Contractors who drive road and rail tunnels by drill and blast need a self-propelled drilling jumbo with two drilling booms and a third boom that carries a man basket. From one set-up it must drill the whole face, and its crew must then charge it from the basket. The buyers run several headings at once. Their own fitters repair the machine underground, in water, grit and falling stones, so repairs must need only ordinary tools and lifting gear.

The operator must see over the booms while drilling. The cabin and basket roofs must protect people from falling stones. The engine may run only for travel; drilling uses the site's electricity and water. This is a premium machine: a lost shift costs more than a better part, but one-off tooling must pay back over small numbers.

The maker is a mobile-machinery builder with cutting, folding, welding, machining, painting and assembly. Outside firms supply castings, forgings, extrusions, mouldings, gears, heat treatment, hydraulics and electronics.

| Need | Target or limit |
|---|---|
| Volume | 40 a year |
| Face from one set-up | 12 m wide, 8 m high: 6 m radius arch springing 2 m above the floor |
| Drill steel in the buyer's stores | R38–hexagon 35–R32 rods, 4,305 mm long; 48 mm bits |
| Hole depth with one rod | at least 3.5 m |
| Percussion power, each drill | at least 20 kW |
| Basket | 400 kg; floor 6 m up at the face, carrier not moved |
| Site supply | 690 V, 180 kW; power and water points up to 50 m behind |
| Travel | 12 km/h on the level; climbs 1 in 7 |
| Turning radius, outer wheel | at most 8 m |
| Travelling size | at most 18 m long, 3.2 m wide, 4.0 m high |
| Mass | at most 37 t |

---

**A flat face and a boom that swings in arcs**

The face is flat, but a boom of fixed length sweeps a sphere. Long enough for the crown, it is too long for the middle unless the carrier backs up. So each boom telescopes.

I put the lift axes 2.56 m above the floor, with the rig on its jacks, and 0.85 m either side of the middle. Retracted, the wrist's tilt axis lies 4.65 m ahead of the lift axis, and the drill runs 1.09 m off the tilt axis. For a hole at 8 m the tilt axis must rise 4.35 m while staying 4.72 m out in plan. That makes 6.42 m, or 1.77 m of stroke. The side wall needs 1.46 m at boom height and about 1.9 m at its foot, with 40° of swing. I choose 2,200 mm, ±45° of swing and −30 to +55° of lift. The feed's own 1,800 mm extension is then left for uneven rock.

The tubes are square, 350 and 280 mm across with 16 mm walls, because square tubes hold roll without a key. Bronze pads lie next to the corners, where the side walls take their load. At full stroke the pad rows are 810 mm apart. With the boom swung fully out, 23 kN at the drill bends the tube at the mouth with 23 × 3.44 = 79 kNm. The mouth's two pads then carry 114 kN, or 7 MPa, and the inner tube bends with 56 MPa; the weight beyond adds about 45.

For lift I allow 1.8 t of wrist, feed and drill at 6.85 m, which is 121 kNm, and about 36 more for the tubes and their cylinder. A 160 mm cylinder at 210 bar gives 422 kN on an arm of 609 mm, or 257 kNm. At full lift it still gives 145, and there the load has fallen to about 90.

**Pushing on the rock without being pushed aside**

Feed force is what sizes the swing. At the edge of the face, 23 kN acts 5.15 m from the swing axis and asks 118 kNm. At that 40° of swing the 180/90 cylinder pulls 401 kN on 310 mm, which is 124 kNm. Fully out, at 45° and full reach, the drill's lever can grow to 6.1 m while the cylinder's shrinks to 291 mm. Full feed then asks 141 kNm. The cylinder drives with only 117, though its valve holds to 275 bar, or 153 kNm. There the controller must keep the push on the rock under 25 kN. A larger cylinder would crowd the basket's, which lies only 230 mm below the left one.

The feed must lie along the tunnel on any side of the boom, so roll-over needs nearly a full turn. A cylinder and crank cannot give that. I buy slew drives: 267 Nm from the motor, through 130:1 at 84%, gives 29 kNm. Roll-over and feed swing use the same unit. Feed tilt needs 180°, too much for a cylinder on a plain lever, so a guide link and a push link carry it past the dead points.

The rod sets the feed's length. A direct cylinder with 3,950 mm of stroke would be over 7.9 m long when extended, and the beam is 6 m. So an 80/50 cylinder inside the beam moves a sheave block 1,975 mm, and ropes double it. Feeding needs 46 kN on the rod side's 3,063 mm², or 150 bar. The 10 mm rope carries 23 kN against a 100 kN breaking load.

In the rock drill, oil at 235 bar drives a net ring of 628 mm² through 21 mm. That is 310 J, and I expect about 270 J after throttling. At 93 blows a second this makes 25 kW. The motor's 290 Nm through 57:26 teeth turns the rod with 636 Nm.

Each drilling boom has its own power pack. Percussion takes 120 l/min at 235 bar, 47 kW; rotation takes 18.3 and feed 1.5. With pumps of 92% that is 73 kW from a 75 kW motor. It is tight, and the rotation motor's own losses go past it, but full rotation torque comes only as a rod jams. The easing of percussion called for below must hold each motor to 75 kW too.

**Charging without moving the carrier**

The drills set the face about 13.2 m ahead of the rear axle. With its floor at 6 m, the basket's pivot must stand about 7.3 m from its lift axis. One telescope stage would give 6.2 m. Two stages of 2,200 mm give 8.65 m. An allowance of 1.2 t, payload included, puts about 72 MPa into the 210 mm third tube. A cylinder levels the basket floor under control of inclinometers.

**A carrier for tight crossings**

With front-wheel steering, an 8 m turn would swing the inner tyre to about 350 mm from the centreline, through the frame rails. I hinge the frame instead, midway between axles 4,400 mm apart. At 40° the outer wheel runs on 7.16 m, and both axles follow one track. The rear axle rocks ±6° to keep all four driven wheels on the ground.

Drilling loads must not pass through tyres, so four jacks lift the rig. The front pair slides out to 1.5 m from the middle and back in for travel.

A cabin fixed at drilling height would stand 4.13 m high on its wheels. At travelling height the operator's eye is barely above the booms. So the cabin rises 600 mm on two square columns. Only one column is guided sideways, so the spacing of the welded guides cannot bind the lift.

Powered reels carry 70 m of cable and 60 m of water hose. Hoses run in bundles along the booms and hang in loops at telescope and wrist. The basket's lines use an energy chain.

**What forty a year pays for**

Patterns for large castings would not pay, so the load-bearing frames, links and brackets are mostly S355 plate, profile-cut, welded, then bored. Weldments scatter, so most turning joints have 2 mm of end play, and the heads of their pins stand 3 mm clear. Pins are 42CrMo4; replaceable bushes are bronze, or bought hardened steel in the tilt links. Eighty feed beams are 480 m of aluminium a year, which should pay for an extrusion die. Stainless strips take the wear and slide off from the end. Drill bodies are milled from 42CrMo4, because their oil ways change more cheaply in a program than in a pattern. Hood corners and cabin roof cap are formed ASA. Axles, engine unit, cylinders, valves and lamps are bought.

We weld and paint the frames and fit out the rear one with axle, engine, tanks, power packs and reels. Then the front frame is joined to it, with its own axle and valves in place, and the drive line is closed across the hinge. Cabin, basket boom and drilling booms are built aside and follow in that order; hood covers and wheels come last. A drill comes off its carriage by four M16 bolts once its rod, hoses and drum rope are off. The beam leaves 21 mm under their heads, just enough to unscrew them. Hood side covers lift off two pins each.

**Check against the brief**

The changes called for below are not yet in the model: it still has the basket's roof 2.07 m above the floor and the back at its old height, and it lacks the pressure sensors on the drills' rotation lines and the control that uses them.

- Face: met. Reach is 13.9 m wide and, with the feed run forward, 9.3 m high, and the arch lies inside it. The controller must keep the three booms apart.
- Rod and bit: met, 4,305 and 48 mm. Hole depth: met, 3.95 − 0.05 = 3.9 m against 3.5, since the bit starts 52 mm behind the pad.
- Percussion: 25 kW calculated; to be tested.
- Basket: height missed by about 0.2 m. The boom reaches 6 m, but the basket's roof stands 2.07 m above its floor, so under the 8 m crown, with 0.1 m to spare, the floor stops at about 5.8 m. Before release the roof must come down to 8.0 − 6.0 − 0.1 = 1.9 m above the basket's floor, and the top of the basket's back with it; the roof's arms then leave 1.8 m, and a man of average height in a helmet will have to stoop under them, which the buyer must be asked about. 400 kg: to be proved by a load test. Side walls: met; the basket's middle comes √(9.24² − 7.46²) = 5.45 m out, and arms reach the rest.
- Supply: at the limit, to be tested. Motors total 168.5 kW and draw about 178 at full load, and the 24 V charger adds up to 2. Both drills jamming at once would briefly pass 180 kW. So before release each drill's rotation line must get a pressure sensor, and the controller must be set to ease percussion as that pressure climbs, by an amount still to be worked out, and keep the whole rig within 180 kW; drilling slows for that moment. Cable and hose: met, 70 and 60 m against 50. Engine off while drilling: met; the mains drive both power packs, the water pump and the compressor.
- Speed: met; 1,167 rpm / 20 × 4.30 m gives 15 km/h against 12. Gradient: met; 3,200 Nm × 20 / 0.685 m = 93 kN against 56 needed.
- Turning: met, 7.16 m against 8.
- Travelling size: met. About 16.0 m long, 2.8 m over the hose loops and 3.54 m high with the booms lowered, against 18, 3.2 and 4.0.
- Mass: not shown; I reckon 33 t against 37, but parts and fillings must be added up.
- View over the booms: not shown; sight lines past raised booms must be drawn.
- Repair with ordinary tools: changing pressed bushes and slew drives must be tried.
- Falling stones, and stability with booms extended: to be worked out before release, then tested. Volume: suits these processes. Cost: not costed; parts and tooling must be priced.

Some weak spots stay open. In the last 5° of tilt the cylinder pulls only 20 kNm, while full feed asks 25. Near that end the tilt bushes would also see about 180 MPa, so the controller must cut the feed force to 18 kN, or less if the bushes' limit, still to be worked out, asks it. The swing levers reach an estimated 280 MPa when the holding valve opens. Their fatigue life must be worked out before release, and the plate thickened if it is short, and I want strain gauges on the first rig.

design.py (build123d, millimetres) builds the pieces and their assembly, and ends with product, the parts list, where each made piece names the folder of its shop programs. Part 1 of 9:

FILE: design.py
"""Two-boom tunnelling jumbo with a basket boom. x: the rig's right, y: forward from the rear axle, z: up from the floor.
Boom, feed and drill pieces have X along the boom, Y to its left and Z up."""
from collections import namedtuple
from contextlib import contextmanager
from math import acos, atan2, cos, degrees, radians, sin, sqrt, tan

from build123d import *


# Stock plate and sheet, threads and fits. All cut edges of metal plate and sheet are broken 0.3 to 0.5 before folding and coating
T2, T3, T5, T6, T8, T10, T13, T19, T25, T32, T38 = 1.9, 3.04, 4.76, 6.35, 7.94, 9.53, 12.7, 19.05, 25.4, 31.75, 38.1
PITCH = {3: 0.5, 6: 1, 8: 1.25, 10: 1.5, 12: 1.75, 16: 2, 20: 2.5, 24: 3, 32: 12.7, 38: 12.7, 48: 2}  # 32 and 38: rope threads R32 and R38, ISO 10208
CLEAR = {3: 3.2, 6: 6.6, 8: 9, 10: 11, 12: 13.5, 16: 17.5, 20: 22, 24: 25}
HEXAGON = {6: (10, 4), 8: (13, 5.3), 10: (16, 6.4), 12: (18, 7.5), 16: (24, 10), 20: (30, 12.5), 24: (36, 15)}  # ISO 4017 heads
PLAY, SNUG, TIGHT, END_PLAY, WASHER = 0.1, 0.03, 0.06, 0.5, 2
PIVOT, EYE_PIN, TILT_PIN, SHEAVE_PIN = 80, 60, 50, 30
PIN_HEAD, PIN_RIM = 8, 8
HEAD_ROOM, WELDED_PLAY = 3, 2  # for the scatter of plate and welds: under a pin's head, and beside what turns between welded lugs
FLAG_REACH, LINK_SEAT, LINK_BUSH, KNEE_SEAT = 18, 58, 60, 70
GREASE_WAY, NIPPLE_HOLE = 5, 12
PIVOT_SEAT, TILT_SEAT, BUSH_FLANGE, TILT_FLANGE = 95, 62, 5, 4.5
LUG_LOW, LUG_HIGH = -T38 - BUSH_FLANGE, 2 * T38 + BUSH_FLANGE + WELDED_PLAY  # the lugs under and over a pair of bushed tongues
TONGUE_PAIR = ((-1, 0), (1, T38))  # the side of its bush's flange, and its level
LUG_REACH, EYE_WIDTH = 125, 94
LUG_AT = (EYE_WIDTH + WELDED_PLAY + T25) / 2
TAB_REACH, NUT = 70, 14.8
FIXTURE_HOLE = 8.5  # in each plate that is bored on the mill
LEAD_HOLE, LEAD_DROP = 6.5, 14  # under the foot of each lamp and switch
FITTING_THREAD = 18

# Running gear
TYRE, TYRE_WIDTH, RIM, TRACK, AXLE_Z, WHEELBASE = 1370, 380, 610, 1850, 805, 4400
HUB_X, HUB_FACE, RIM_DISC, WHEEL_PCD, WHEEL_BOLTS, TREAD_LUGS = 800, 170, 15, 335, 10, 24
AXLE_PAD, PINION = 130, 400
TRUNNION, TRUNNION_SEAT, TRUNNION_Y, ROCKING = 180, 200, 260, (-6, 6)
ROCKER_BOLTS = [(x, 255) for x in (-210, -130, 130, 210)]
HINGE_Y, HINGE_Z, HINGE_REACH, STEERING = 2200, (630, 1230), 300, (-40, 40)
CARDAN, YOKE, MIDSHIP, MIDSHIP_BOLTS, MIDSHIP_HOLE, SLIP = 180, 75, (-85, 45), (190, 80), 134, (-30, 5)  # the two joints from the hinge
STEER_WALL, STEER_Z, STEER_BASE_X, STEER_ROD_X = 1010, 960, 280, 320
SHAFT_BOLTS, AXLE_RATIO, AXLE_BOLTS = 70, 20, (120, 320)

# Frames
RAIL_X, BELLY, TAIL_DECK, ENGINE_DECK, WING_DECK, FRONT_DECK = 450, 564, 950, 1350, 1680, 1580
RAIL_IN, RAIL_OUT = RAIL_X - T38 / 2, RAIL_X + T38 / 2
SIDE, TAIL, CORNER_X, CORNER_Y, BUMPER_END, BUMPER_Z = 1117, -2567, 945, -2420, -2320, 720
KNEE_Y, BULKHEAD, WING_END, POD_TOP, ARCH = -1544, -750, 620, 1560, 750
NOSE, NOSE_BAR, FRONT_TAIL = HINGE_Y - HINGE_REACH, (-65, 80), HINGE_Y + HINGE_REACH
REAR_JACK, FRONT_JACK, JACK_Z, JACK_BOLTS, JACK_ROD, JACK_STROKE, JACK_OUT = (990, -870), (1500, 5500), BELLY - T19, 150, 70, 480, 400
OUTRIGGER_Z, OUTRIGGER, CROSS_BOX, JACK_TUBE, JACK_TOP = 800, (200, 300, 12.5, 940), (250, 350, 12.5, 1740), 200, 1530
BOX_COLLARS, BOX_COLLAR, BEAM_PLUGS, OUTRIGGER_TAB = (50, 375, 500, 800, 845), (50, 90), (40, 365), (-137, JACK_Z - TAB_REACH)
GUIDE_PLUG, GUIDE_SPIGOT, COLUMN_GUIDE, COLUMN_PLUGS = (70, 12.1), 30, (200, 200, 12.5), (45, 290)
SUPPORT_WALL, SUPPORT_TOP, SUPPORT_HALF = 3625, 2890, 1025
PLATFORM, VALVE_WALL, VALVE_BOX, VALVE_LEVELS = 1390, 750, (1100, 3170, 850), (1680, 1880, 2080)
VALVE_Y, PORT_X, RIB_X, SUPPORT_LAMP = 3410, 840, 725, (970, 2308)
SUPPORT_SHOULDER, LIFTING_EYE, LASHING_EYE = [(SUPPORT_HALF, 2380), (800, 2480)], (1050, 2690), (1005, 2460)
BANK_SECTIONS, BANK_BOLTS, BASKET_BANK, BASKET_BOX = [42 * k - 105 for k in range(6)], (310, 110), (-200, 2158), (250, 2080)
FLUSHING_Z, FLUSHING_BLOCK, FLUSHING_PORTS, FLUSHING_SCREWS = 1780, (110, 70, 70), (25, -25), (-70, 70)  # water, then air
HOSE_WINDOW, HOSE_WINDOW_Z = (288, 138, 54), 1510
STEP_Y, STEP_X, STEP_Z, STEP_TOP, TREAD = 2865, 850, (350, 730, 1040), 1160, (150, 540)
HANGER_TUBE, HANGER_AT = 30, (90, 245)

# Hood: drawn from its top at the rear, which rises toward the cabin
HOOD = Location((0, -2400, 2150), (7, 0, 0))
HOOD_HALF, HOOD_LEAN, SHOULDER, HOOD_EDGE, CAP_WALL = 1065, 8, 110, 722, 4
HOOD_SEAMS, SEAM, BELT, BELT_FALL = (-8, 1515, 2800), 4, -388, 4.3
SPINE_X, LID_SCREW_X, COVER_SCREW_X = 665, 690, 755
SPINE_FACE = SPINE_X + T13 / 2
COVER_PINS, LID_SCREWS, CAP_SCREWS = ((150, 1400), (1630, 2690)), (1620, 2720), (-45, 2835)
HOOD_ENDS, REAR_HOOD, LAMP_WINDOW, STALK_AT, CORNER_LATCH = (-160, 2990), -2585, (620, 1000, -285, -125, 30), (825, -60), (723, 1490)
GRILLES = ((1010, -290, 3, 3, 210, 85), (2152, -345, 5, 4, 170, 80))  # centre, columns, rows, pitches
HOOD_LATCHES = (((150, -270, 1), (1450, -405, 1)), ((1615, -415, -1), (2680, -480, 1)))  # along, up, and the way that the cam points
BOW, COVER_PIN = (40, 465), (12, 20)
PANEL, HOOD_CORNER, REAR_HOOD_TOP = 15, 150, 2105
LIFTING_NOTCH = [(1100, -520), (1330, -520), (1270, -365, 12), (1150, -355, 12)]
DOOR_Y, DOOR_Z, DOOR_HINGES, DOOR_LATCH = (-2322, -790), (975, 1742, 1808), (1040, 1690), (-2205, 1360)
SIDE_DOOR_SWING, CABIN_DOOR_SWING, GATE_SWING = 171, 174.5, 180
LATCH_SCREWS, LATCH_SQUARE, STRIKER_GAP, STRIKER = (-44, 44), 12, 20, (120, 60)
LATCH_GRIP, DOOR_PLAY = T5 + T13 + 0.3, T5 - T3  # a door of thin sheet stands a little off its striker
DOOR_PANEL_SCREWS = [(-2040, 1030), (-880, 1030), (-880, 1750), (-1890, 1710)]
WING_PANEL_SCREWS = [(-680, 1720), (440, 1720)]
POD_SCREWS, POD_SLOT = [(760, z) for z in (555, 615, 1150, 1210)], (70, 95, 12, (940, 1225))
TUB_LATCHES, TUB_PINS = [(-1745, 840, -1), (-1100, 840, 1)], [(-2250, 900), (-860, 900)]
TUB_HATCH = (TUB_LATCHES[0][0] - STRIKER_GAP, TUB_LATCHES[1][0] + STRIKER_GAP, 650, 915, 20)  # to the locker under the tail deck
SKID, SKID_PADS = Location((0, KNEE_Y, JACK_Z + 5), (-12, 0, 0)), [(SIDE - 30, y) for y in (-690, -410, -130)]
RAIL_PADS = [(RAIL_OUT + 30, y) for _, y in SKID_PADS[1:]]
POST_TOP, OPENING, REAR_PANEL_Z, HOOK_X, HOOK_Z = 1740, 640, 1495, 400, 1590
CORNER_HINGE, CORNER_HINGES, CORNER_NOTCH, PANEL_SCREWS = DOOR_Y[0] - 50, (1100, 1620), (40, 1010), (1530, 1700)
DOOR_LUG = (-1145, 1855)
LAMP_Y, LAMP_Z, WORK_LAMP_X, TAIL_LAMP_X = -2500, 1925, 705, 885
GUIDE_X, GUIDE_Y, GUIDE_Z, GUIDE_GAP, ROLLER, ROLLER_X, ROLLER_AXLE = (-80, 385), -2520, 1082, 300.8, (95, 300), 75, 26
HOOK_PATH = [(0, -125, 60), (0, -125, -85), (0, -10, -85), (0, -10, 160), (0, -200, 160), (0, -200, -50)]
STALK_PATH = [(0, 0, 0), (0, 0, 45), (0, -170, 110), (0, -158, 205)]
TOW_PIN, EXTINGUISHER, BUMPER_STEP_Z, BUMPER_HOLES = (0, TAIL + LUG_REACH), (-490, -2545), 800, [(380, 60), (540, 60)]

# Reels: flange radius, and the outer faces of the hub discs
REEL_Y, REEL_Z, REEL_SHAFT, REEL_BORE, REEL_END, REEL_DRUM, SPOKES, SPOKE, SPOKE_ROOT, REEL_RIM = -1660, 1765, 50, 38.1, 657, 610, 8, 30, 180, 40
CABLE_REEL, WATER_REEL = (685, -285, -75), (740, 140, 535)
CORE, CORE_SLOT, RISER, CLEAT_AT, UNION_BOLTS = 14, (90, 32), 33.7, 30, [(0, -100), (0, 100)]
RISER_PATH = [(0, 0, 16), (0, 0, REEL_DRUM / 2 + 70), (0, -150, REEL_DRUM / 2 + 70)]
REEL_BEARINGS, BEARING_HEIGHT, BEARING_BOLTS = ((-360, -5), (600, 70)), 57, 159  # UCP210 pillow blocks

# Units under the hood: place and bolt spacing
ENGINE, TRANSMISSION, RADIATOR = ((0, -80), (620, 560)), ((0, 780), (600, 300)), ((0, -660), (800, 70))
POWER_PACK, OIL_TANK, SWITCHGEAR = ((790, -300), (406, 350)), ((-750, -1590), (560, 1260)), ((885, -2035), (320, 500))
WATER_PUMP, COMPRESSOR, COOLER = ((900, -1600), (300, 240)), ((885, -1170), (300, 240)), ((0, 1450), (300, 120))
TANK, FUEL_TANK, FUEL_AT = (670, 1190, 637), (540, 210, 860), (-(SIDE + RAIL_OUT) / 2, 878)
FUEL_BOLTS, TANK_BEND = (FUEL_TANK[0] + 50, 140), 12
OIL_NECKS, FUEL_NECKS, NECK, NECK_PCD = [(-215, -420), (-215, 430)], [(-135, 0)], 70, 114
EARTH_STUD, EXHAUST, SILENCER_BOLTS, WHEEL_GUARD_Y = (830, -2360), (-330, 420), (150, 150), 735
TRAM_PUMP, PUMP_BOLTS = (0, TRANSMISSION[0][1] + 180, ENGINE_DECK + 110), [(-73, 0), (73, 0)]  # SAE B flange
BRAKE_UNIT, CONDUITS, CONDUIT = ((-270, 3400), (160, 260)), [(-835, 2140), (-835, 2045)], 76
SUCTION_NECKS, HAND_HOLE, HAND_HOLE_PCD, HAND_HOLE_Z = [(260, 505), (170, 375), (260, 245)], 460, 500, 320

# Cabin: drawn from the underside of its floor, over the steering hinge
CABIN_Z, CABIN_HEIGHT, CABIN_HALF, CABIN_LIFT, ROOF_CAP = 1600, 1920, 840, 600, 125
CABIN_REAR = [(-CABIN_HALF, -540), (-CABIN_HALF, -600), (-430, -1000), (430, -1000), (CABIN_HALF, -600), (CABIN_HALF, -540)]
CABIN_FRONT = [(CABIN_HALF, 430), (CABIN_HALF, 490), (520, 820), (-520, 820), (-CABIN_HALF, 490), (-CABIN_HALF, 430)]
CABIN_DOOR, CABIN_HINGES = (-450, 360, 60, 1890), (420, 1330, 1780)
Window = namedtuple("Window", "u v w h")
REAR_WINDOW, QUARTER_WINDOW, UPPER_WINDOW, LOWER_WINDOW = Window(0, 1560, 800, 570), Window(-62, 1590, 390, 510), Window(-45, 1540, 640, 580), Window(-20, 900, 600, 430)
WINDSCREEN, CORNER_WINDOWS, GLASS = Window(0, 1110, 960, 1380), [QUARTER_WINDOW._replace(u=0, v=v) for v in (830, 1400)], 6
REAR_WINDOWS = [("Quarter window", 0, QUARTER_WINDOW._replace(u=-QUARTER_WINDOW.u)), ("Rear window", 1, REAR_WINDOW), ("Quarter window", 2, QUARTER_WINDOW)]  # piece, facet, opening
FRONT_WINDOWS = [("Windscreen", 1, WINDSCREEN), *[("Quarter window", k, window) for k in (0, 2) for window in CORNER_WINDOWS]]
REAR_FITTINGS = [("Work lamp", 0, -200, 1855), ("Beacon", 0, -210, 1590), ("Wiper motor", 1, -70, 1893), ("Work lamp", 2, 200, 1855)]  # piece, facet, across, up
FRONT_FITTINGS = [*[("Work lamp", 1, u, 1855) for u in (-420, -200, 200, 420)], ("Wiper motor", 1, 0, 1850)]
REAR_WIPER, FRONT_WIPER = ("wiper", "Wiper arm", 70), ("front wiper", "Front wiper arm", 52)  # joint, arm and sweep
AIR_INTAKE, INTAKE_SLOTS = (820, 100, 1195), [(x, z) for x in (-200, 200) for z in (-28, 0, 28)]
SIDE_LAMPS, SIDE_LAMP, SIDE_LEAD_Z = ((1, 420, 1), (-1, 420, 1), (-1, -520, -1)), (1020, 1945), CABIN_HEIGHT - 12  # side, along, and the way it shines
MIRROR_AT, HANDLE_AT, ROOF_SLOPE = (395, 1880), (290, 520), 35
COLUMN, COLUMN_AT, ROOF_POSTS, SEAT, CONSOLE = 150, (280, 560), (900, 800), ((0, -250), (360, 360)), ((0, 400), (240, 120))
COLUMN_WALL, COLUMN_LENGTH, GUIDE_BORE = 16, 980, COLUMN_GUIDE[0] - 2 * COLUMN_GUIDE[2]
CABIN_STEP = 810, 130, -300  # its inner edge, middle and level
PEDALS, AIR_UNIT, FLOOR_GROMMETS, DOOR_GAPS = ((330, 250), (260, 200)), ((0, -780), (520, 200)), [(0, 700), (120, 700)], (-16, 5, -5, 5)
HANDRAIL_PATH = [(0, 0, 0), (100, 0, 0), (100, 0, 1380), (0, 0, 1380)]
HANGER_PATH = [(-150, 0, 0), (-150, 0, -70), (0, 0, -70), (0, 0, CABIN_STEP[2] - 20)]

# Booms: the base is drawn from the swing axis at the height of the lift axis, the tubes from the lift axis
BOOM_X, BOOM_Y, BOOM_Z, SWING, LIFT, TELESCOPE = 850, 5000, 2560, (-45, 45), (-30, 55), 2200
OUTER, INNER, THIRD, BOOM_WALL, TUBE_START, OUTER_LENGTH, INNER_LENGTH, STAGE_STEP, COLLAR = 350, 280, 210, 16, 150, 3500, 3400, 250, 35
MOUNT_X, MOUNT_Z, TONGUES, WEB_X = -200, (-850, 330), (220, -770), 110
MOUNT_BOLTS = [(y, tongue + z) for y in (-138, 138) for tongue in TONGUES for z in (-50, 70)]
POST_FACE = BOOM_Y + MOUNT_X - 2 * T38
LIFT_X, LIFT_BASE_Z, LIFT_EYE = WEB_X + T25 + LUG_REACH, -620, (1650, -OUTER / 2 - LUG_REACH)
CHEEK_IN, LIFT_FOOT = OUTER / 2 + T38 + BUSH_FLANGE + END_PLAY, (-90, 480)
LEVER, LEVER_Z, SWING_BASE = 400, (-230, -460), (SUPPORT_WALL + LUG_REACH - BOOM_Y, 330)
LEVER_EYE, LEVER_HOOK, LEVER_AT, LEVER_GAP = 80, WEB_X + 150, (LUG_HIGH - LUG_LOW) / 2, LUG_HIGH - LUG_LOW - T38
PAD, PAD_SIZE, PAD_BACK, PAD_AT, THIRD_WALL = (OUTER - INNER) / 2 - BOOM_WALL - END_PLAY, (200, 40), 130, 110, 10
PAD_BOLTS, PAD_SCREWS, PAD_RECESS = (-40, 40), (-70, 70), (16, 11.5)
INNER_TRACK, THIRD_TRACK = [(size - PAD_SIZE[1]) / 2 - 2 * wall for size, wall in ((INNER, BOOM_WALL), (THIRD, THIRD_WALL))]  # the pads lie next to the corners
HANGERS, SENSOR_AT, BASE_BOLTS = ((300, OUTER / 2 + T38, 0), (950, OUTER / 2, -150), (3050, OUTER / 2, -200)), 1100, 44
WRIST_HANGER, HANGER_EYE, HOSE_PITCH = (-345, -90), 95, 35

# Wrist: the fork is drawn from the tilt axis
ROLL, TILT, FEED_SWING = (-179, 179), (-35, 145), (-180, 180)
ACTUATOR, ACTUATOR_BODY, ACTUATOR_FLANGE, ACTUATOR_PCD, FORK_REACH, FORK_IN, TABLE_Z = 420, 290, 415, 375, 400, 105, 220
OUTPUT_BOLTS = [(100 * sin(radians(a)), s * 100 * cos(radians(a))) for s in (-1, 1) for a in (-45, -15, 15, 45)]
GUIDE_PIVOT, GUIDE_LINK, PUSH_LINK, CRANK, TILT_BASE, LINK_BOSS, PUSH_BOSS = (-135, 20), 315, 280, (135, 36), (-1180, -440), 57, EYE_WIDTH + WELDED_PLAY
ACTUATOR_FOOT, GUIDE_TUBE, DRIVE_PIN, DRIVE_PINS = 40, 75, 30, [(-100, 0), (100, 0)]
# The eyes that hold a bush: radius, and the angle at which the grease nipple stands
SWING_EYE, HINGE_EYE, EAR_EYE, TILT_EYE, LEVEL_EYE, KNEE_EYE, ROCKER_EYE = (100, 145), (120, 70), (105, 110), (60, 250), (60, 90), (55, 0), (150, 270)
FORK_FIT = FORK_IN - WELDED_PLAY / 2  # half the width of what turns in a fork
TILT_CHEEK_AT = FORK_FIT - TILT_FLANGE - T25 / 2

# Feed: drawn from the middle of the beam's rear end
BEAM, BEAM_HALF, RIDGE, RIDGE_FACE, STRIP = 6000, (85, 103), (105, 100), 28, 1.52
EXTENSION, FEED, BEAM_BACK, BEAM_TAB, CRADLE_RIB = 1800, 3950, -3000, 4320, 166
HOLDER, HOLDER_Y, HOLDER_HALF, HOLDER_BOLTS, CRADLE_HOLDERS, CARRIAGE_HOLDERS = 200, 126, 34, 130, 600, 240
SLIDE_NOTCH, SLIDE_LIP, SLIDE_WALL, SLIDE_END = RIDGE[0] + STRIP * sqrt(2) + 0.3 - HOLDER_Y, -36, 5, 7
SLIDE_TOP = RIDGE[1] + HOLDER_HALF
EXTENSION_AT = (-680, BEAM_HALF[0] + T38 + TAB_REACH)
END_BOLTS, ANCHOR_BOLTS = (170, 200), (150, 80)
PULLEY, PULLEY_X, SHEAVE, SHEAVE_WIDTH, ROPE, SHEAVES = 194, {-1: 200, 1: 140}, 164, 34, 10, (190, 380)  # rope pitch circles
SHEAVE_GAP, SHEAVE_SEAT, ROPE_GROOVE = SHEAVE_WIDTH + 2 * END_PLAY, 55, 5.4  # sheave bearing SL04 5006-PP, 30 x 55 x 34
SHEAVE_CHEEK, PULLEY_Z = (SHEAVE_GAP + T13) / 2, (PULLEY - SHEAVE) / 2
CAP_EAR = (PULLEY_X[-1] - PULLEY_X[1]) / 2  # from a sheave pin to the screw of its cap
ANCHOR, ANCHOR_X, ANCHOR_SCREWS, TERMINAL, TERMINAL_IN, TERMINAL_OUT = (150, 28), -405, (-28, 0, 28), (110, 190), 24, 31  # rope ends
CARRIAGE_AT, DRUM_AT, TIE_BAR, GUIDE_POST_AT, PAD_PLATE_X = 1235, 250, 3675, 60, 250
ROD_GUIDE, GUIDE_SCREWS = 70, (-48, 48)
HOSE_SHEAVE, DRILL_HOSES, HOSE_POST, FEED_PORTS, RETURN_SHEAVE, STRIP_LENGTH = (400, 46), 5, 2500, (1960, 2060), (-28, -120), 2000
HOSE_LINE, HOSE_UNION, AIR_UNION_AT = HOSE_SHEAVE[0] / 2 - 9, (28, 26, 15, 72), (-232, 205)  # weld-in bulkhead union ISO 8434-1 18L: body, thread, bore and length
CRADLE_HANGER, SWING_LOOP, EXTENSION_LOOP = (170, -CRADLE_RIB - T13 / 2, -SLIDE_TOP - T25 - 130), 650, 400  # the drop of one loop, and the least reach of the other
DRUM_ROPE_Z, POST_ANCHOR, PORT_BOSS = SLIDE_TOP + T25 + SHEAVE_WIDTH / 2, (-188, 122), 70

# Rock drill: drawn from the back of its axis
DRILL_BASE, DRILL_BACK = 105, -330
DRILL_Z = SLIDE_TOP + T25 + DRILL_BASE
COVER_ANCHOR = (RETURN_SHEAVE[1] + SHEAVE / 2, DRUM_ROPE_Z - DRILL_Z)
CYLINDER_X, MIDDLE_X, HOUSING_X, COVER_X, FRONT_X, NOSE_X, SHANK_END = 100, 380, 520, 620, 670, 850, 1020
BODY_SECTION, GEAR_SECTION = (160, 180, 20), (210, 290, 25)
MODULE, CHUCK_TEETH, PINION_TEETH, BACKLASH = 3, 57, 26, 0.2
PINION_Z = MODULE * (CHUCK_TEETH + PINION_TEETH) / 2
BEARING, GEAR_ROOM = (65, 100, 23), 42  # taper roller bearing 32013
CUP_SEAT = BEARING[1] - SNUG
MOTOR_PILOT, MOTOR_BOLTS, MOTOR_SHAFT, SPLINE = 82.55, [(-53.2, 0), (53.2, 0)], 55, (21.6, 25.4, 6.35)  # SAE A flange, 1 inch SAE 6B spline
PINION_BEARING, PINION_FLOAT, PINION_TAIL, SPLINE_LENGTH = (40, 52, 20), 0.3, (38, 26), 50  # needle bearing RNA 49/32
PINION_SEAT = PINION_BEARING[1] - SNUG
DOWEL, BODY_DOWELS, COVER_DOWELS, NOSE_SPIGOT, NOSE_FLANGE = (12, 28), [(-60, -30), (60, -30)], [(-68, 95), (60, -88)], (80, 5), 44
DOWEL_SLOT = (13, 12.02)  # length and width, for the second dowel of each joint
SHANK, DRIVER, NOSE_BORE, ROD = 38, 50, 56, 4305
SHANK_HEX, SHANK_COLLAR, SHANK_FLOAT, STOP_X = 42, (54, 17), 18, FRONT_X + 22
STOP_RING, FLUSHING_SEAL, FLUSHING_HEAD, SHANK_BUSH, WATER_X = 18, 8, 40, 34, NOSE_X - 66
SEAL_X = NOSE_X - SHANK_BUSH - FLUSHING_HEAD - 2 * FLUSHING_SEAL
MIST_BORE, MIST_GROOVE, MIST_WAYS, SHANK_CORNERS, VENT_X = 37.5, (4, 1), [(-30, 0), (30, 0)], 46, SEAL_X - 10
THRUST_BORE, THRUST_WASHER, BUSHING, JAWS, CUP_WIDTH, CAGE_ROOM, SHIM = 58, 5, 9, 21, 17.5, (90, 4), 1
STRIKE_X = HOUSING_X + THRUST_WASHER + BUSHING
SIDE_BOLTS, COVER_BOLTS, NOSE_BOLTS = [(y, z) for y in (-64, 64) for z in (53, -87)], [(-82, -82), (82, -82), (-75, 150), (75, 150)], 90
DRILL_FEET = [(x, y) for x in (130, 460) for y in (-45, 45)]

# Percussion: from the cylinder's rear face, at the blow. Oil always presses on the piston's small front ring; the spool joins its
# large rear ring to pressure or return, and the groove between the lands throws the spool. The piston turns 21 behind the blow,
# short of the back head at 35: 93 Hz, 270 J and 120 l/min at 235 bar
REAR_STEM, PISTON_BORE, FRONT_STEM, PISTON_NOSE, PISTON_TAIL, LANDS, BLOW = 35, 50, 45, 36, 5, (105, 132, 184, 215), 35
GUIDE_LENGTH, GUIDE_SEAT, U_CUP, LEAK_OFF, GROOVE_RADIUS, PISTON_FILLETS = 45, 62, (5, 8), 16, 3, ((2, 6), (5, 2))  # fillets: corner and radius
GALLERY, MAIN_WAY, CROSS_WAY, PILOT_WAY, GALLERY_Z, SPOOL_Z, DRILL_TOP = 18, 22, 17, 7, 47, -61, BODY_SECTION[1] - DRILL_BASE
CUSHION, FRONT_RING = (50.1, 18.5), (58, 18)  # the dashpot in the front guide, and the ring that feeds it: diameter and length
REAR_PORT, RETURN_PORT, PILOT_PORT, FRONT_PORT = 57, 92, 143, MIDDLE_X - CYLINDER_X - GUIDE_LENGTH - CUSHION[1] - FRONT_RING[1] / 2
DRAIN_PORT, SUPPLY_PORT = LANDS[1] - 7 - PILOT_WAY / 2, LANDS[2] - 6 + PILOT_WAY / 2  # open from 7, and up to 6, behind the blow
CROSS_WAYS = [(REAR_PORT, -1, MAIN_WAY), (DRAIN_PORT, -1, PILOT_WAY), (PILOT_PORT, -1, PILOT_WAY), (SUPPLY_PORT, 1, PILOT_WAY), (FRONT_PORT, 1, CROSS_WAY)]  # from below or above
PORT_THREAD, PORT_PITCH, PORT_DEPTH = {PILOT_WAY: 12, CROSS_WAY: 24, MAIN_WAY: 24}, 1.5, 18.5
LINER, LINER_STEPS, SPOOL_LAND, SPOOL_HEAD, SPOOL_STROKE, SPOOL_PLAY = 48, (34, 100, 150), 22, 30, 7, 0.04
CONTROL_GROOVE, VALVE_PORT, SPOOL_LAP = 28, 9, 0.2  # the groove in the liner's bore, as wide as its holes; the spool's land overlaps it, and so stays guided
LINER_PLAY, SPOOL_STOP, DASHPOT, SEAL_LIP = 0.02, 10, (17, 2), 0.5
DAMPER_BORE, DAMPER_LENGTH, DAMPER_PORT, AIR_PORT, RECOIL, RISER_X = 63, 80, 100, 45, 10, 32
CORD, FACE_GROOVE, GALLERY_RING, LARGE_RING = 3, 2.3, 21, 58  # O-rings, squeezed 23% on faces and 17% in bores

# Basket: drawn from the slew axis, on the underside of its floor
TIP, LEVEL_CRANK, LEVEL_BASE, SLEW_AT, SLEW = INNER_LENGTH + 200, (55, -255), (-1050, -340), (330, -100), (-45, 45)
BASKET_BACK, BASKET_FRONT, BASKET_HALF, RAIL_TUBE, RAIL_LEVELS, CANOPY_Z, CANOPY_POST = -480, 770, 450, 34, (500, 950, 1380), 2080, 320
GATE_POSTS, GATE_Z, GATE_HINGES, GATE_LATCH_Z = (BASKET_BACK + 150, 260), (125, 1390), (450, 1250), 950  # on the left side, 470 clear
GATE_SILL, SIDE_POST, BACK_PANEL = T13 + 100, 150, 1690
TOE_BOARD, BASKET_PANEL, BASKET_SENSOR, BOOM_SENSOR, HUB_AT = 260, (0, 1020), -400, 440, (-295, -190)
TROUGH_Z, CHAIN_Y, CHAIN_RADIUS, CARRIER, CARRIER_END = OUTER / 2 + 230 + T5, -50, 75, (150, 50, 3, 2400), -560
CARRIER_Z = TROUGH_Z + 18 + 2 * CHAIN_RADIUS
RAIL_Y, RAIL_ENDS, GATE_LATCH_X = BASKET_HALF + 10, (BASKET_BACK + 40, BASKET_FRONT + 10), GATE_POSTS[0] + 20 + STRIKER[1] + STRIKER_GAP
RAIL_PATH = [(RAIL_ENDS[0], -CANOPY_POST - 30, 0), *[(x, -RAIL_Y, 0) for x in RAIL_ENDS], (RAIL_ENDS[1], RAIL_Y, 0), (GATE_POSTS[1] - 20, RAIL_Y, 0)]
CORNER_RAIL_PATH = [(RAIL_ENDS[0], CANOPY_POST + 30, 0), (RAIL_ENDS[0], RAIL_Y, 0), (GATE_POSTS[0] + 20, RAIL_Y, 0)]
BOARD, BOARD_HOLES, BOX_SCREWS = (140, 90, 1.6), (128, 78), (176, 126)
CONTROL_BOX, BOX_LUGS, SOCKET, END_SOCKETS, LOW_SOCKETS = (190, 140), (-90, 90), (20, 14), (42, 14, -14, -42), (-70, -45, -20, 20, 45, 70)

# Pins: diameter and grip
PINS = {
    "Pivot pin": (PIVOT, LUG_HIGH - LUG_LOW + T38),
    "Lift pin": (PIVOT, 2 * (CHEEK_IN + T38)),
    "Eye pin": (EYE_PIN, 2 * LUG_AT + T25),
    "Tilt pin": (TILT_PIN, 2 * (FORK_IN + T25)),
    "Crank pin": (TILT_PIN, 2 * TILT_CHEEK_AT + T25),
    "Sheave pin": (SHEAVE_PIN, SHEAVE_GAP + 2 * T13),
    "Drum axle": (TILT_PIN, DRILL_HOSES * HOSE_SHEAVE[1]),
}

RIGHT_POSE, LEFT_POSE, BASKET_POSE = (-24, -7, 1690, 36, 6, 23, 800), (-7, -14, 540, 20, -3, 0, 600), (-11, 14.5, 250, 250, -15)


def turned(point, angle):
    return Vector(*point).rotate(Axis.Z, angle)


def knee(tilt):
    """Where guide link, push link and cylinder meet, in the side view of the fork."""
    span = turned(CRANK, -tilt) - Vector(*GUIDE_PIVOT)
    spread = acos((span.length ** 2 + GUIDE_LINK ** 2 - PUSH_LINK ** 2) / (2 * span.length * GUIDE_LINK))
    return Vector(*GUIDE_PIVOT) + turned(span.normalized() * GUIDE_LINK, -degrees(spread))


def spans(base, ends):
    """Closed length and stroke of a cylinder whose rod eye has these two end places."""
    short, long = sorted((end - Vector(*base)).length for end in ends)
    return short, long - short


# Cylinders with an eye at each end, and cylinders bolted at the base or on feet, with a stud on the rod; 210 bar
Ram = namedtuple("Ram", "bore rod pin base_width rod_width closed stroke base_pin", defaults=(0,))
Push = namedtuple("Push", "bore rod stroke closed feet height stud", defaults=((), 0, (20, 24)))
STEER_BASE, STEER_EYE = (STEER_BASE_X, STEER_WALL + LUG_REACH - HINGE_Y), (STEER_ROD_X, HINGE_REACH - LUG_REACH)
STEER_RAM = Ram(100, 56, EYE_PIN, EYE_WIDTH, EYE_WIDTH, *spans(STEER_BASE, [turned(STEER_EYE, a) for a in STEERING]))
SWING_RAM = Ram(180, 90, PIVOT, LEVER_GAP - WELDED_PLAY, LEVER_GAP - WELDED_PLAY, *spans(SWING_BASE, [turned((0, LEVER), a) for a in SWING]))
LIFT_RAM = Ram(160, 90, EYE_PIN, EYE_WIDTH, EYE_WIDTH, *spans((0, LIFT_BASE_Z), [turned(LIFT_EYE, a) for a in LIFT]))
TILT_RAM = Ram(140, 70, EYE_PIN, 2 * FORK_FIT, LINK_BOSS - WELDED_PLAY, *spans(TILT_BASE, [knee(a) for a in TILT]), TILT_PIN)
LEVEL_RAM = Ram(100, 56, TILT_PIN, 2 * FORK_FIT, 2 * TILT_CHEEK_AT - T25 - WELDED_PLAY, *spans(LEVEL_BASE, [turned(LEVEL_CRANK, -a) for a in LIFT]))
TELESCOPE_RAM, BASE_PORTS, ROD_PORTS = Push(110, 90, TELESCOPE, STAGE_STEP + INNER_LENGTH - T25), [(0, -46), (0, 46)], (3300, 3360)  # relieved at 110 bar, 105 kN; it buckles at 380
STAGE_RAM = Push(80, 56, TELESCOPE, 2800, (200, 2100), TAB_REACH)
EXTENSION_RAM = Push(63, 40, EXTENSION, BEAM_BACK + BEAM_TAB - EXTENSION_AT[0], (280, 1080), SLIDE_TOP)
FEED_RAM = Push(80, 50, FEED / 2, 2200)
OUTRIGGER_RAM = Push(50, 32, 450, 665, (40, 440), OUTRIGGER_Z - CROSS_BOX[1] / 2 - T19 - OUTRIGGER_TAB[1])
CABIN_RAM = Push(63, 40, CABIN_LIFT, CABIN_Z - BELLY, stud=(16, 19))
FOOT_BOLTS, FOOT = 124, 29


def corners(width, depth, x=0, y=0):
    return [(x + a * width / 2, y + b * depth / 2) for a in (-1, 1) for b in (-1, 1)]


def grown(edges, by):
    return [edge + s * by for edge, s in zip(edges, (-1, 1, -1, 1))]


def feet(unit):
    return corners(*unit[1], *unit[0])


def circle(diameter, count):
    return [tuple(turned((diameter / 2, 0), 360 * (k + 0.5) / count))[:2] for k in range(count)]


def holes(diameter, *places, mode=Mode.SUBTRACT):
    with Locations(*(places or [(0, 0)])):
        Circle(diameter / 2, mode=mode)


def discs(diameter, *places):
    holes(diameter, *places, mode=Mode.ADD)


def bore(diameter, toward, at=(0, 0)):
    """A bored hole, with its two fixture holes on the side of this angle."""
    holes(diameter, at)
    holes(FIXTURE_HOLE, *[Vector(*at) + turned((diameter / 2 + 30, s * 35), toward) for s in (-1, 1)])


def drill_point(plane, diameter):
    with Locations(plane):
        Cone(diameter / 2, 0, 0.3 * diameter, align=(Align.CENTER, Align.CENTER, Align.MIN), mode=Mode.SUBTRACT)


def lamp_holes(*places, mode=Mode.SUBTRACT):
    holes(CLEAR[8], *places, mode=mode)
    holes(LEAD_HOLE, *[(u, v - LEAD_DROP) for u, v in places], mode=mode)


def latch_holes(u, v, mode=Mode.SUBTRACT):
    holes(CLEAR[8], *[(u, v + up) for up in LATCH_SCREWS], mode=mode)
    holes(26, (u, v), mode=mode)


def windows(width, height, radius, *places, mode=Mode.SUBTRACT):
    with Locations(*(places or [(0, 0)])):
        RectangleRounded(width, height, radius, mode=mode) if radius else Rectangle(width, height, mode=mode)


def pads(width, height, radius, *places):
    windows(width, height, radius, *places, mode=Mode.ADD)


def area(x0, x1, y0, y1, radius=0, mode=Mode.ADD):
    windows(x1 - x0, y1 - y0, radius, ((x0 + x1) / 2, (y0 + y1) / 2), mode=mode)


def outline(*nodes, mode=Mode.ADD):
    """A closed outline, anticlockwise, through corners (x, y) and round eyes (x, y, radius)."""
    nodes = [(Vector(*n[:2]), n[2] if len(n) > 2 else 0) for n in nodes]
    sides, edges = [], []
    for (a, ra), (b, rb) in zip(nodes, nodes[1:] + nodes[:1]):
        out = turned((b - a).normalized(), -degrees(acos((ra - rb) / (b - a).length)))
        sides.append((a + out * ra, b + out * rb))
    for (a, b), (c, _) in zip(sides, sides[1:] + sides[:1]):
        edges.append(Edge.make_line(a, b))
        if (c - b).length > 1e-6:
            edges.append(Edge.make_tangent_arc(b, b - a, c))
    add(Face(Wire(edges)), mode=mode)


def folded(points, thickness, radius):
    """The section of a folded sheet: the points follow its inside face, turning left at each bend."""
    points = [Vector(*p) for p in points]
    ways = [(b - a).normalized() for a, b in zip(points, points[1:])]
    outs = [turned(way, -90) for way in ways]
    edges = [Edge.make_line(p, p + out * thickness) for p, out in ((points[0], outs[0]), (points[-1], outs[-1]))]
    for depth in (0, thickness):
        last = points[0] + outs[0] * depth
        for corner, a, b, r in zip(points[1:], outs, outs[1:], radius if isinstance(radius, list) else [radius] * len(outs)):
            middle = (a + b).normalized()
            arc = [corner - middle * (r / middle.dot(a)) + v * (r + depth) for v in (a, middle, b)]
            edges += [Edge.make_line(last, arc[0]), Edge.make_three_point_arc(*arc)]
            last = arc[2]
        edges.append(Edge.make_line(last, points[-1] + outs[-1] * depth))
    add(Face(Wire(edges)))


def box_section(width, height, wall):
    RectangleRounded(width, height, 2 * wall)
    windows(width - 2 * wall, height - 2 * wall, wall)


def hexagon(flats, mode=Mode.ADD):
    RegularPolygon(flats / 2, 6, major_radius=False, mode=mode)


def gear(teeth):
    """Involute spur teeth of 20 degrees, the first on the x axis."""
    pitch = MODULE * teeth / 2
    base, root, tip = pitch * cos(radians(20)), pitch - 1.25 * MODULE, pitch + MODULE
    involute = lambda r: degrees(tan(acos(min(base / r, 1))) - acos(min(base / r, 1)))
    half = lambda r: 90 / teeth - degrees(BACKLASH / 2 / pitch) + involute(pitch) - involute(r)
    flank = [root + (tip - root) * k / 4 for k in range(5)]
    tooth = [(r, -half(r)) for r in flank] + [(r, half(r)) for r in flank[::-1]]
    Polygon(*[turned((r, 0), a + 360 * k / teeth) for k in range(teeth) for r, a in tooth], align=None)


def spline(play=0):
    """Six straight teeth."""
    root, tip, width = (size - play for size in SPLINE)
    discs(root)
    for angle in (0, 60, 120):
        Rectangle(tip, width, rotation=angle)


def facet(a, b):
    """The upright plane through two points of a plan, seen from outside."""
    a, b = Vector(*a), Vector(*b)
    return Plane((a + b) / 2, x_dir=b - a, z_dir=turned(b - a, -90))


def flag_screws(diameter):
    return [(0, s * (max(diameter, EYE_PIN) / 4 - 0.5)) for s in (-1, 1)]


def flag_tip(diameter):
    """Pins of 50 and 60 share the small flag."""
    return max(diameter, EYE_PIN) / 2 + FLAG_REACH, 0


def flag_holes(diameter, toward, *places):
    """Beside each pin, on the side of this angle, the tapped hole for its flag."""
    holes(10, *[Vector(*at) + turned(flag_tip(diameter), toward) for at in places or [(0, 0)]])


def nipple_seat(eye, plane=Plane.XY, at=(0, 0)):
    """On the rim of an eye that is drawn in this plane; Z points outward."""
    centre, rim = (plane.from_local_coords(Vector(*at) + turned((r, 0), eye[1])) for r in (0, eye[0]))
    return Plane(rim, z_dir=rim - centre)


def grease_way(eye, seat, plane=Plane.XY, at=(0, 0), way=GREASE_WAY):
    """From a nipple's M8 thread to the seat of the bush."""
    with Locations(nipple_seat(eye, plane, at)):
        for size, length in ((8, NIPPLE_HOLE), (way, eye[0] - seat / 2 + 1)):
            Cylinder(size / 2, length, align=(Align.CENTER, Align.CENTER, Align.MAX), mode=Mode.SUBTRACT)


def pin(diameter, grip, thread=0, room=HEAD_ROOM):
    """A headed pin, from its tip, which is tapped for the two screws of a flag, or with one thread in its middle."""
    radius, length = (diameter - PLAY) / 2, grip + room
    with BuildPart() as p:
        with BuildSketch(Plane.XZ):
            outline((0, 0), (radius - 1, 0), (radius, 1), (radius, length), (diameter / 2 + PIN_RIM, length), (diameter / 2 + PIN_RIM, length + PIN_HEAD), (0, length + PIN_HEAD))
        revolve(axis=Axis.Z)
        with BuildSketch():
            discs(thread) if thread else discs(12, *flag_screws(diameter))
        extrude(amount=max(2 * thread, 28), mode=Mode.SUBTRACT)
    return p.part


def make_cap_30():
    """Screwed to a sheave pin, and by its ear to one cheek, it keeps the pin in and from turning."""
    with BuildPart() as p:
        with BuildSketch():
            outline((0, 0, SHEAVE_PIN / 2 + PIN_RIM), (CAP_EAR, 0, 12))
            holes(CLEAR[12])
            holes(CLEAR[8], (CAP_EAR, 0))
        extrude(amount=T6)
    return p.part


def pin_flag(diameter):
    """Screwed to the pin and to the lug, it keeps the pin in and from turning."""
    with BuildPart() as p:
        with BuildSketch():
            outline((0, 0, diameter / 2 + 5), (*flag_tip(diameter), 16))
            holes(CLEAR[12], *flag_screws(diameter))
            holes(CLEAR[10], flag_tip(diameter))
        extrude(amount=T10)
    return p.part


def ring(outside, bore, length):
    with BuildPart() as p:
        with BuildSketch():
            discs(outside)
            holes(bore)
        extrude(amount=length)
    return p.part


def flanged_bush(bore, seat, length, flange=BUSH_FLANGE):
    """From the underside of its flange; its bore allows for the press fit. Grease passes from the outer groove to the inner."""
    inside, radius = (bore + PLAY) / 2, (seat + max(TIGHT, 0.00045 * seat)) / 2
    with BuildPart() as p:
        with BuildSketch(Plane.XZ):
            outline((inside, -flange), (seat / 2 + 10, -flange), (seat / 2 + 10, 0), (radius, 0), (radius, length - 1), (radius - 1, length), (inside, length))
            windows(2, 8, 0, (inside, length / 2), (radius, length / 2))
        revolve(axis=Axis.Z)
        with BuildSketch(Plane.XZ):
            discs(GREASE_WAY, (0, length / 2))
        extrude(amount=seat, mode=Mode.SUBTRACT)
    return p.part


def tube(width, height, wall, length, plane=Plane.XY):
    with BuildPart() as p:
        with BuildSketch(plane):
            box_section(width, height, wall)
        extrude(amount=length)
    return p.part


def bent_rod(path, diameter, radius, wall=0, tap=0):
    ends = [Plane(a, z_dir=Vector(b) - Vector(a)) for a, b in (path[:2], path[:-3:-1])]
    with BuildPart() as p:
        with BuildLine():
            FilletPolyline(*path, radius=radius)
        with BuildSketch(ends[0]):
            discs(diameter)
            if wall:
                holes(diameter - 2 * wall)
        sweep()
        if tap:
            with BuildSketch(*ends):
                discs(tap)
            extrude(amount=2 * tap, mode=Mode.SUBTRACT)
    return p.part


def screw(standard, size, length):
    with BuildPart() as p:
        with BuildSketch():
            discs(size)
        extrude(amount=-length)
        if standard == "ISO7380":
            with BuildSketch(Plane.XZ):
                outline((0, 0), (0.875 * size, 0), (0.8 * size, 0.22 * size), (0.35 * size, 0.55 * size), (0, 0.55 * size))
            revolve(axis=Axis.Z)
        else:
            with BuildSketch():
                hexagon(HEXAGON[size][0]) if standard == "ISO4017" else discs({3: 5.5, 6: 10, 8: 13, 10: 16}.get(size, 1.5 * size))
            extrude(amount=HEXAGON[size][1] if standard == "ISO4017" else size)
    return p.part


def eye_reach(ram):
    """From an eye of the closed cylinder to its barrel."""
    return 2 * min(ram.pin, EYE_PIN)


def ram_barrel(ram):
    """Along X from the base eye, with its counterbalance valve and the pipe to the rod side."""
    start, end, radius = eye_reach(ram), ram.closed - eye_reach(ram), 0.59 * ram.bore
    with BuildPart() as p:
        with BuildSketch(Plane.XZ):
            outline((0, 0, 0.85 * ram.pin), (start + 5, -0.6 * ram.pin), (start + 5, 0.6 * ram.pin))
        extrude(amount=min(ram.rod, ram.base_width) / 2, both=True)
        with BuildSketch(Plane.XZ):
            discs(1.8 * ram.pin)
        extrude(amount=ram.base_width / 2, both=True)
        with BuildSketch():
            outline((start, 0), (start + 25, 0), (start + 25, ram.bore / 2), (start + 75 + ram.stroke, ram.bore / 2), (start + 75 + ram.stroke, ram.rod / 2 + PLAY), (end, ram.rod / 2 + PLAY),
                    (end, radius + 4), (end - 50, radius + 4), (end - 50, radius), (start, radius))
        revolve(axis=Axis.X)
        with BuildSketch(Plane.XY.offset(radius - 7)):
            area(start + 130, start + 240, -30, 30, 4)
            area(start + 240, end - 70, -8, 8)
        extrude(amount=35)
        with BuildSketch(Plane.XZ):
            discs(ram.base_pin or ram.pin)
        extrude(amount=ram.base_width, both=True, mode=Mode.SUBTRACT)
    return p.part


def ram_rod(ram):
    """Back along X from the rod eye to the piston."""
    piston = eye_reach(ram) + 25 - ram.closed
    with BuildPart() as p:
        with BuildSketch():
            outline((piston, 0), (-1.4 * ram.pin, 0), (-1.4 * ram.pin, ram.rod / 2), (piston + 50, ram.rod / 2), (piston + 50, ram.bore / 2 - PLAY), (piston, ram.bore / 2 - PLAY))
        revolve(axis=Axis.X)
        with BuildSketch(Plane.XZ):
            area(-1.4 * ram.pin, -0.5 * ram.pin - 2, -0.6 * ram.pin, 0.6 * ram.pin)
        extrude(amount=min(ram.rod, ram.rod_width) / 2, both=True)
        with BuildSketch(Plane.XZ):
            discs(1.8 * ram.pin)
            holes(ram.pin)
        extrude(amount=ram.rod_width / 2, both=True)
    return p.part

def push_barrel(ram):
    """Along X from its base, which has four tapped holes unless it stands on feet."""
    end, radius = ram.stroke + 130, ram.bore / 2 + 6
    with BuildPart() as p:
        with BuildSketch(Plane.YZ):
            discs(2 * radius)
        extrude(amount=end)
        for x in ram.feet:
            with BuildSketch(Plane.YZ.offset(x)):
                area(-80, 80, -ram.height, FOOT - ram.height)
                area(-25, 25, -ram.height, 0)
            extrude(amount=25, both=True)
            with BuildSketch(Plane.XY.offset(-ram.height)):
                discs(CLEAR[16], (x, -FOOT_BOLTS / 2), (x, FOOT_BOLTS / 2))
            extrude(amount=FOOT, mode=Mode.SUBTRACT)
        if not ram.feet:
            with BuildSketch(Plane.YZ):
                pads(94, 94, 10)
            extrude(amount=30)
            with BuildSketch(Plane.YZ):
                discs(12, *corners(BASE_BOLTS, BASE_BOLTS))
            extrude(amount=29, mode=Mode.SUBTRACT)
        with BuildSketch():
            outline((35, 0), (end, 0), (end, ram.rod / 2 + PLAY), (85 + ram.stroke, ram.rod / 2 + PLAY), (85 + ram.stroke, ram.bore / 2), (35, ram.bore / 2))
        revolve(axis=Axis.X, mode=Mode.SUBTRACT)
    return p.part


def push_rod(ram):
    """As it lies in the closed barrel."""
    thread, tip = ram.stud[0] / 2, ram.closed + ram.stud[1]
    with BuildPart() as p:
        with BuildSketch():
            outline((35, 0), (tip, 0), (tip, thread), (ram.closed, thread), (ram.closed, ram.rod / 2), (85, ram.rod / 2), (85, ram.bore / 2 - PLAY), (35, ram.bore / 2 - PLAY))
        revolve(axis=Axis.X)
    return p.part


# Pins, bushes and lugs that all joints share
def make_pivot_pin():
    return pin(*PINS["Pivot pin"])


def make_lift_pin():
    return pin(*PINS["Lift pin"])


def make_eye_pin():
    return pin(*PINS["Eye pin"])


def make_tilt_pin():
    return pin(*PINS["Tilt pin"])


def make_crank_pin():
    return pin(*PINS["Crank pin"])


def make_sheave_pin():
    return pin(*PINS["Sheave pin"], 12)


def make_large_flag():
    return pin_flag(PIVOT)


def make_small_flag():
    return pin_flag(EYE_PIN)


def make_pivot_bush():
    return flanged_bush(PIVOT, PIVOT_SEAT, 38)


def make_tilt_bush():
    return flanged_bush(TILT_PIN, TILT_SEAT, 25, TILT_FLANGE)


def make_link_bush():
    return ring(LINK_SEAT + SNUG, TILT_PIN + PLAY, LINK_BUSH)


def make_knee_bush():
    return ring(KNEE_SEAT + SNUG, EYE_PIN + PLAY, 19)


def make_grease_nipple():
    with BuildPart() as p:
        with BuildSketch(Plane.XZ):
            outline((0, -5.5), (4, -5.5), (4, 3), (2.4, 5), (3.25, 8), (2, 10), (0, 10))
        revolve(axis=Axis.Z)
        with BuildSketch():
            hexagon(9)
        extrude(amount=3)
    return p.part


def make_cylinder_lug():
    with BuildPart() as p:
        with BuildSketch():
            outline((-LUG_REACH, -90), (0, 0, 65), (-LUG_REACH, 90))
            holes(EYE_PIN)
            flag_holes(EYE_PIN, 180)
        extrude(amount=T25 / 2, both=True)
    return p.part


def make_rod_tab():
    with BuildPart() as p:
        with BuildSketch(Plane.YZ):
            outline((-50, -TAB_REACH), (50, -TAB_REACH), (0, 0, 36))
            holes(20)
        extrude(amount=T38)
    return p.part


# Boom base: mounting plate and swing link
def make_mounting_plate():
    with BuildPart() as p:
        with BuildSketch(Plane.YZ):
            area(-OUTER / 2, OUTER / 2, *MOUNT_Z, 20)
            holes(CLEAR[24], *MOUNT_BOLTS)
        extrude(amount=-T38)
    return p.part


def make_mounting_lug():
    with BuildPart() as p:
        with BuildSketch():
            outline((MOUNT_X, -105), (0, 0, 98), (MOUNT_X, 105))
            bore(PIVOT, 180)
            flag_holes(PIVOT, 180)
        extrude(amount=T38 / 2, both=True)
    return p.part


def make_swing_tongue():
    half = CHEEK_IN + T38
    with BuildPart() as p:
        with BuildSketch():
            outline((0, 0, SWING_EYE[0]), (WEB_X, -half), (WEB_X + 60, -half), (WEB_X + 60, half), (WEB_X, half))
            bore(PIVOT_SEAT, 0)
        extrude(amount=T38 / 2, both=True)
        grease_way(SWING_EYE, PIVOT_SEAT)
    return p.part


def make_swing_web():
    with BuildPart() as p:
        with BuildSketch(Plane.YZ):
            area(-CHEEK_IN, CHEEK_IN, TONGUES[1] + 1.5 * T38, TONGUES[0] - T38 / 2)
        extrude(amount=T25)
    return p.part


def make_swing_rib():
    """Takes the lift cylinder's thrust from its lugs to the cheeks."""
    with BuildPart() as p:
        with BuildSketch():
            area(0, 55, -CHEEK_IN, CHEEK_IN)
        extrude(amount=T25)
    return p.part


def make_swing_cheek():
    top, bottom = TONGUES[0] - T38 / 2, TONGUES[1] + 1.5 * T38
    with BuildPart() as p:
        with BuildSketch(Plane.XZ):
            outline((WEB_X, top), (WEB_X, bottom), (WEB_X + 60, bottom), (WEB_X + 60, -590), (LEVER_HOOK + 10, -545), (LIFT_X, 0, 125), (WEB_X + 60, top))
            bore(PIVOT, 180, (LIFT_X, 0))
            flag_holes(PIVOT, 180, (LIFT_X, 0))
        extrude(amount=T38 / 2, both=True)
    return p.part


def make_swing_lever():
    """It lies on the back of the swing link from cheek to cheek, and hooks round the nearer one"""
    half, back = CHEEK_IN + T38, -4
    with BuildPart() as p:
        with BuildSketch():
            outline((WEB_X - 50, -half), (WEB_X, -half), (WEB_X, half), (LEVER_HOOK, half), (LEVER_HOOK, half + 30), (0, LEVER, LEVER_EYE), (back, half), (back, 0))
            fillet(vertices().sort_by_distance((back, half))[0], 80)
            holes(16, (WEB_X, half))
            holes(PIVOT, (0, LEVER))
            flag_holes(PIVOT, 0, (0, LEVER))
            holes(FIXTURE_HOLE, (80, 335), (55, 60))
        extrude(amount=T38 / 2, both=True)
    return p.part


# Telescopic boom
def pad_holes(pattern, x, track):
    return [(x + along, s * track) for along in pattern for s in (-1, 1)]


def boom_tube(size, wall, length, tail=0, mouth=0, tapped=()):
    """Along X from its tail, drilled on all four sides for the pads that lie on these tracks at its tail and mouth, and tapped on top."""
    with BuildPart() as p:
        with BuildSketch(Plane.YZ):
            box_section(size, size, wall)
        extrude(amount=length)
        with BuildSketch(Plane.XY, Plane.XZ):
            if tail:
                discs(8, *pad_holes(PAD_SCREWS, PAD_AT, tail))
            if mouth:
                discs(CLEAR[12], *pad_holes(PAD_BOLTS, length - PAD_BACK, mouth))
        extrude(amount=size, both=True, mode=Mode.SUBTRACT)
        for thread, places in tapped:
            with BuildSketch():
                discs(thread, *places)
            extrude(amount=size, mode=Mode.SUBTRACT)
    return p.part


def stage_feet():
    return [(TELESCOPE_RAM.closed - STAGE_RAM.closed + x, s * FOOT_BOLTS / 2) for x in STAGE_RAM.feet for s in (-1, 1)]


def make_outer_tube():
    return boom_tube(OUTER, BOOM_WALL, OUTER_LENGTH, mouth=INNER_TRACK, tapped=[(8, [(SENSOR_AT, -40), (SENSOR_AT, 40)])])


def make_inner_tube():
    return boom_tube(INNER, BOOM_WALL, INNER_LENGTH, tail=INNER_TRACK)


def make_boom_ear():
    with BuildPart() as p:
        with BuildSketch(Plane.XZ):
            outline((0, 0, EAR_EYE[0]), (TUBE_START, -130), (480, -130), (680, 0, 40), (480, 130), (TUBE_START, 130))
            bore(PIVOT_SEAT, 0)
        extrude(amount=T38 / 2, both=True)
        grease_way(EAR_EYE, PIVOT_SEAT, Plane.XZ)
    return p.part


def make_lift_lug():
    with BuildPart() as p:
        with BuildSketch(Plane.XZ):
            outline((LIFT_FOOT[0], LUG_REACH), (LIFT_FOOT[0], LUG_REACH - 60), (0, 0, 70), (LIFT_FOOT[1], LUG_REACH - 60), (LIFT_FOOT[1], LUG_REACH))
            holes(EYE_PIN)
            flag_holes(EYE_PIN, 90)
            holes(FIXTURE_HOLE, (-40, 80), (150, 60))
        extrude(amount=T25 / 2, both=True)
    return p.part


def make_lug_saddle():
    """Takes the lift lugs' couple to the side walls of the tube."""
    with BuildPart() as p:
        with BuildSketch(Plane.YZ):
            outline((-142, 0), (-142, -20), (-80, -60), (80, -60), (142, -20), (142, 0))
        extrude(amount=T25 / 2, both=True)
    return p.part


def make_boom_doubler():
    with BuildPart() as p:
        with BuildSketch(Plane.XZ):
            outline((-330, 0, 25), (-200, -115), (200, -115), (330, 0, 25), (200, 115), (-200, 115))
            windows(220, 70, 34)
        extrude(amount=T10 / 2, both=True)
    return p.part


def make_outer_end_plate():
    with BuildPart() as p:
        with BuildSketch(Plane.YZ):
            pads(OUTER - 2 * BOOM_WALL, OUTER - 2 * BOOM_WALL, 30)
            holes(CLEAR[12], *corners(BASE_BOLTS, BASE_BOLTS))
            holes(30, *BASE_PORTS, (0, -105))
        extrude(amount=T25)
    return p.part


def make_outer_collar():
    with BuildPart() as p:
        with BuildSketch(Plane.YZ):
            pads(OUTER + 2 * COLLAR, OUTER + 2 * COLLAR, 55)
            windows(OUTER, OUTER, 2 * BOOM_WALL - 2)
        extrude(amount=-T25)
    return p.part


def make_wear_pad():
    """Two on each face of a telescope tube pass its load to the side walls. At the mouth it is bolted from outside; at the tail
    it is screwed on through the recesses."""
    with BuildPart() as p:
        with BuildSketch():
            pads(*PAD_SIZE, 0)
            holes(12, *[(x, 0) for x in PAD_BOLTS])
        extrude(amount=PAD)
        with Locations(*[(x, 0, PAD) for x in PAD_SCREWS]):
            CounterBoreHole(CLEAR[8] / 2, PAD_RECESS[0] / 2, PAD_RECESS[1])
    return p.part


def make_hose_hanger():
    with BuildPart() as p:
        with BuildSketch(Plane.YZ):
            outline((0, -130), (130, -70, 60), (130, 70, 60), (0, 130))
            area(20, 170, -110, 110, 40, Mode.SUBTRACT)
        extrude(amount=T19 / 2, both=True)
    return p.part


# Wrist
def make_fork_base():
    with BuildPart() as p:
        with BuildSketch(Plane.YZ):
            pads(290, 250, 15)
            holes(CLEAR[20], *OUTPUT_BOLTS)
            holes(DRIVE_PIN, *DRIVE_PINS)
        extrude(amount=T38)
    return p.part
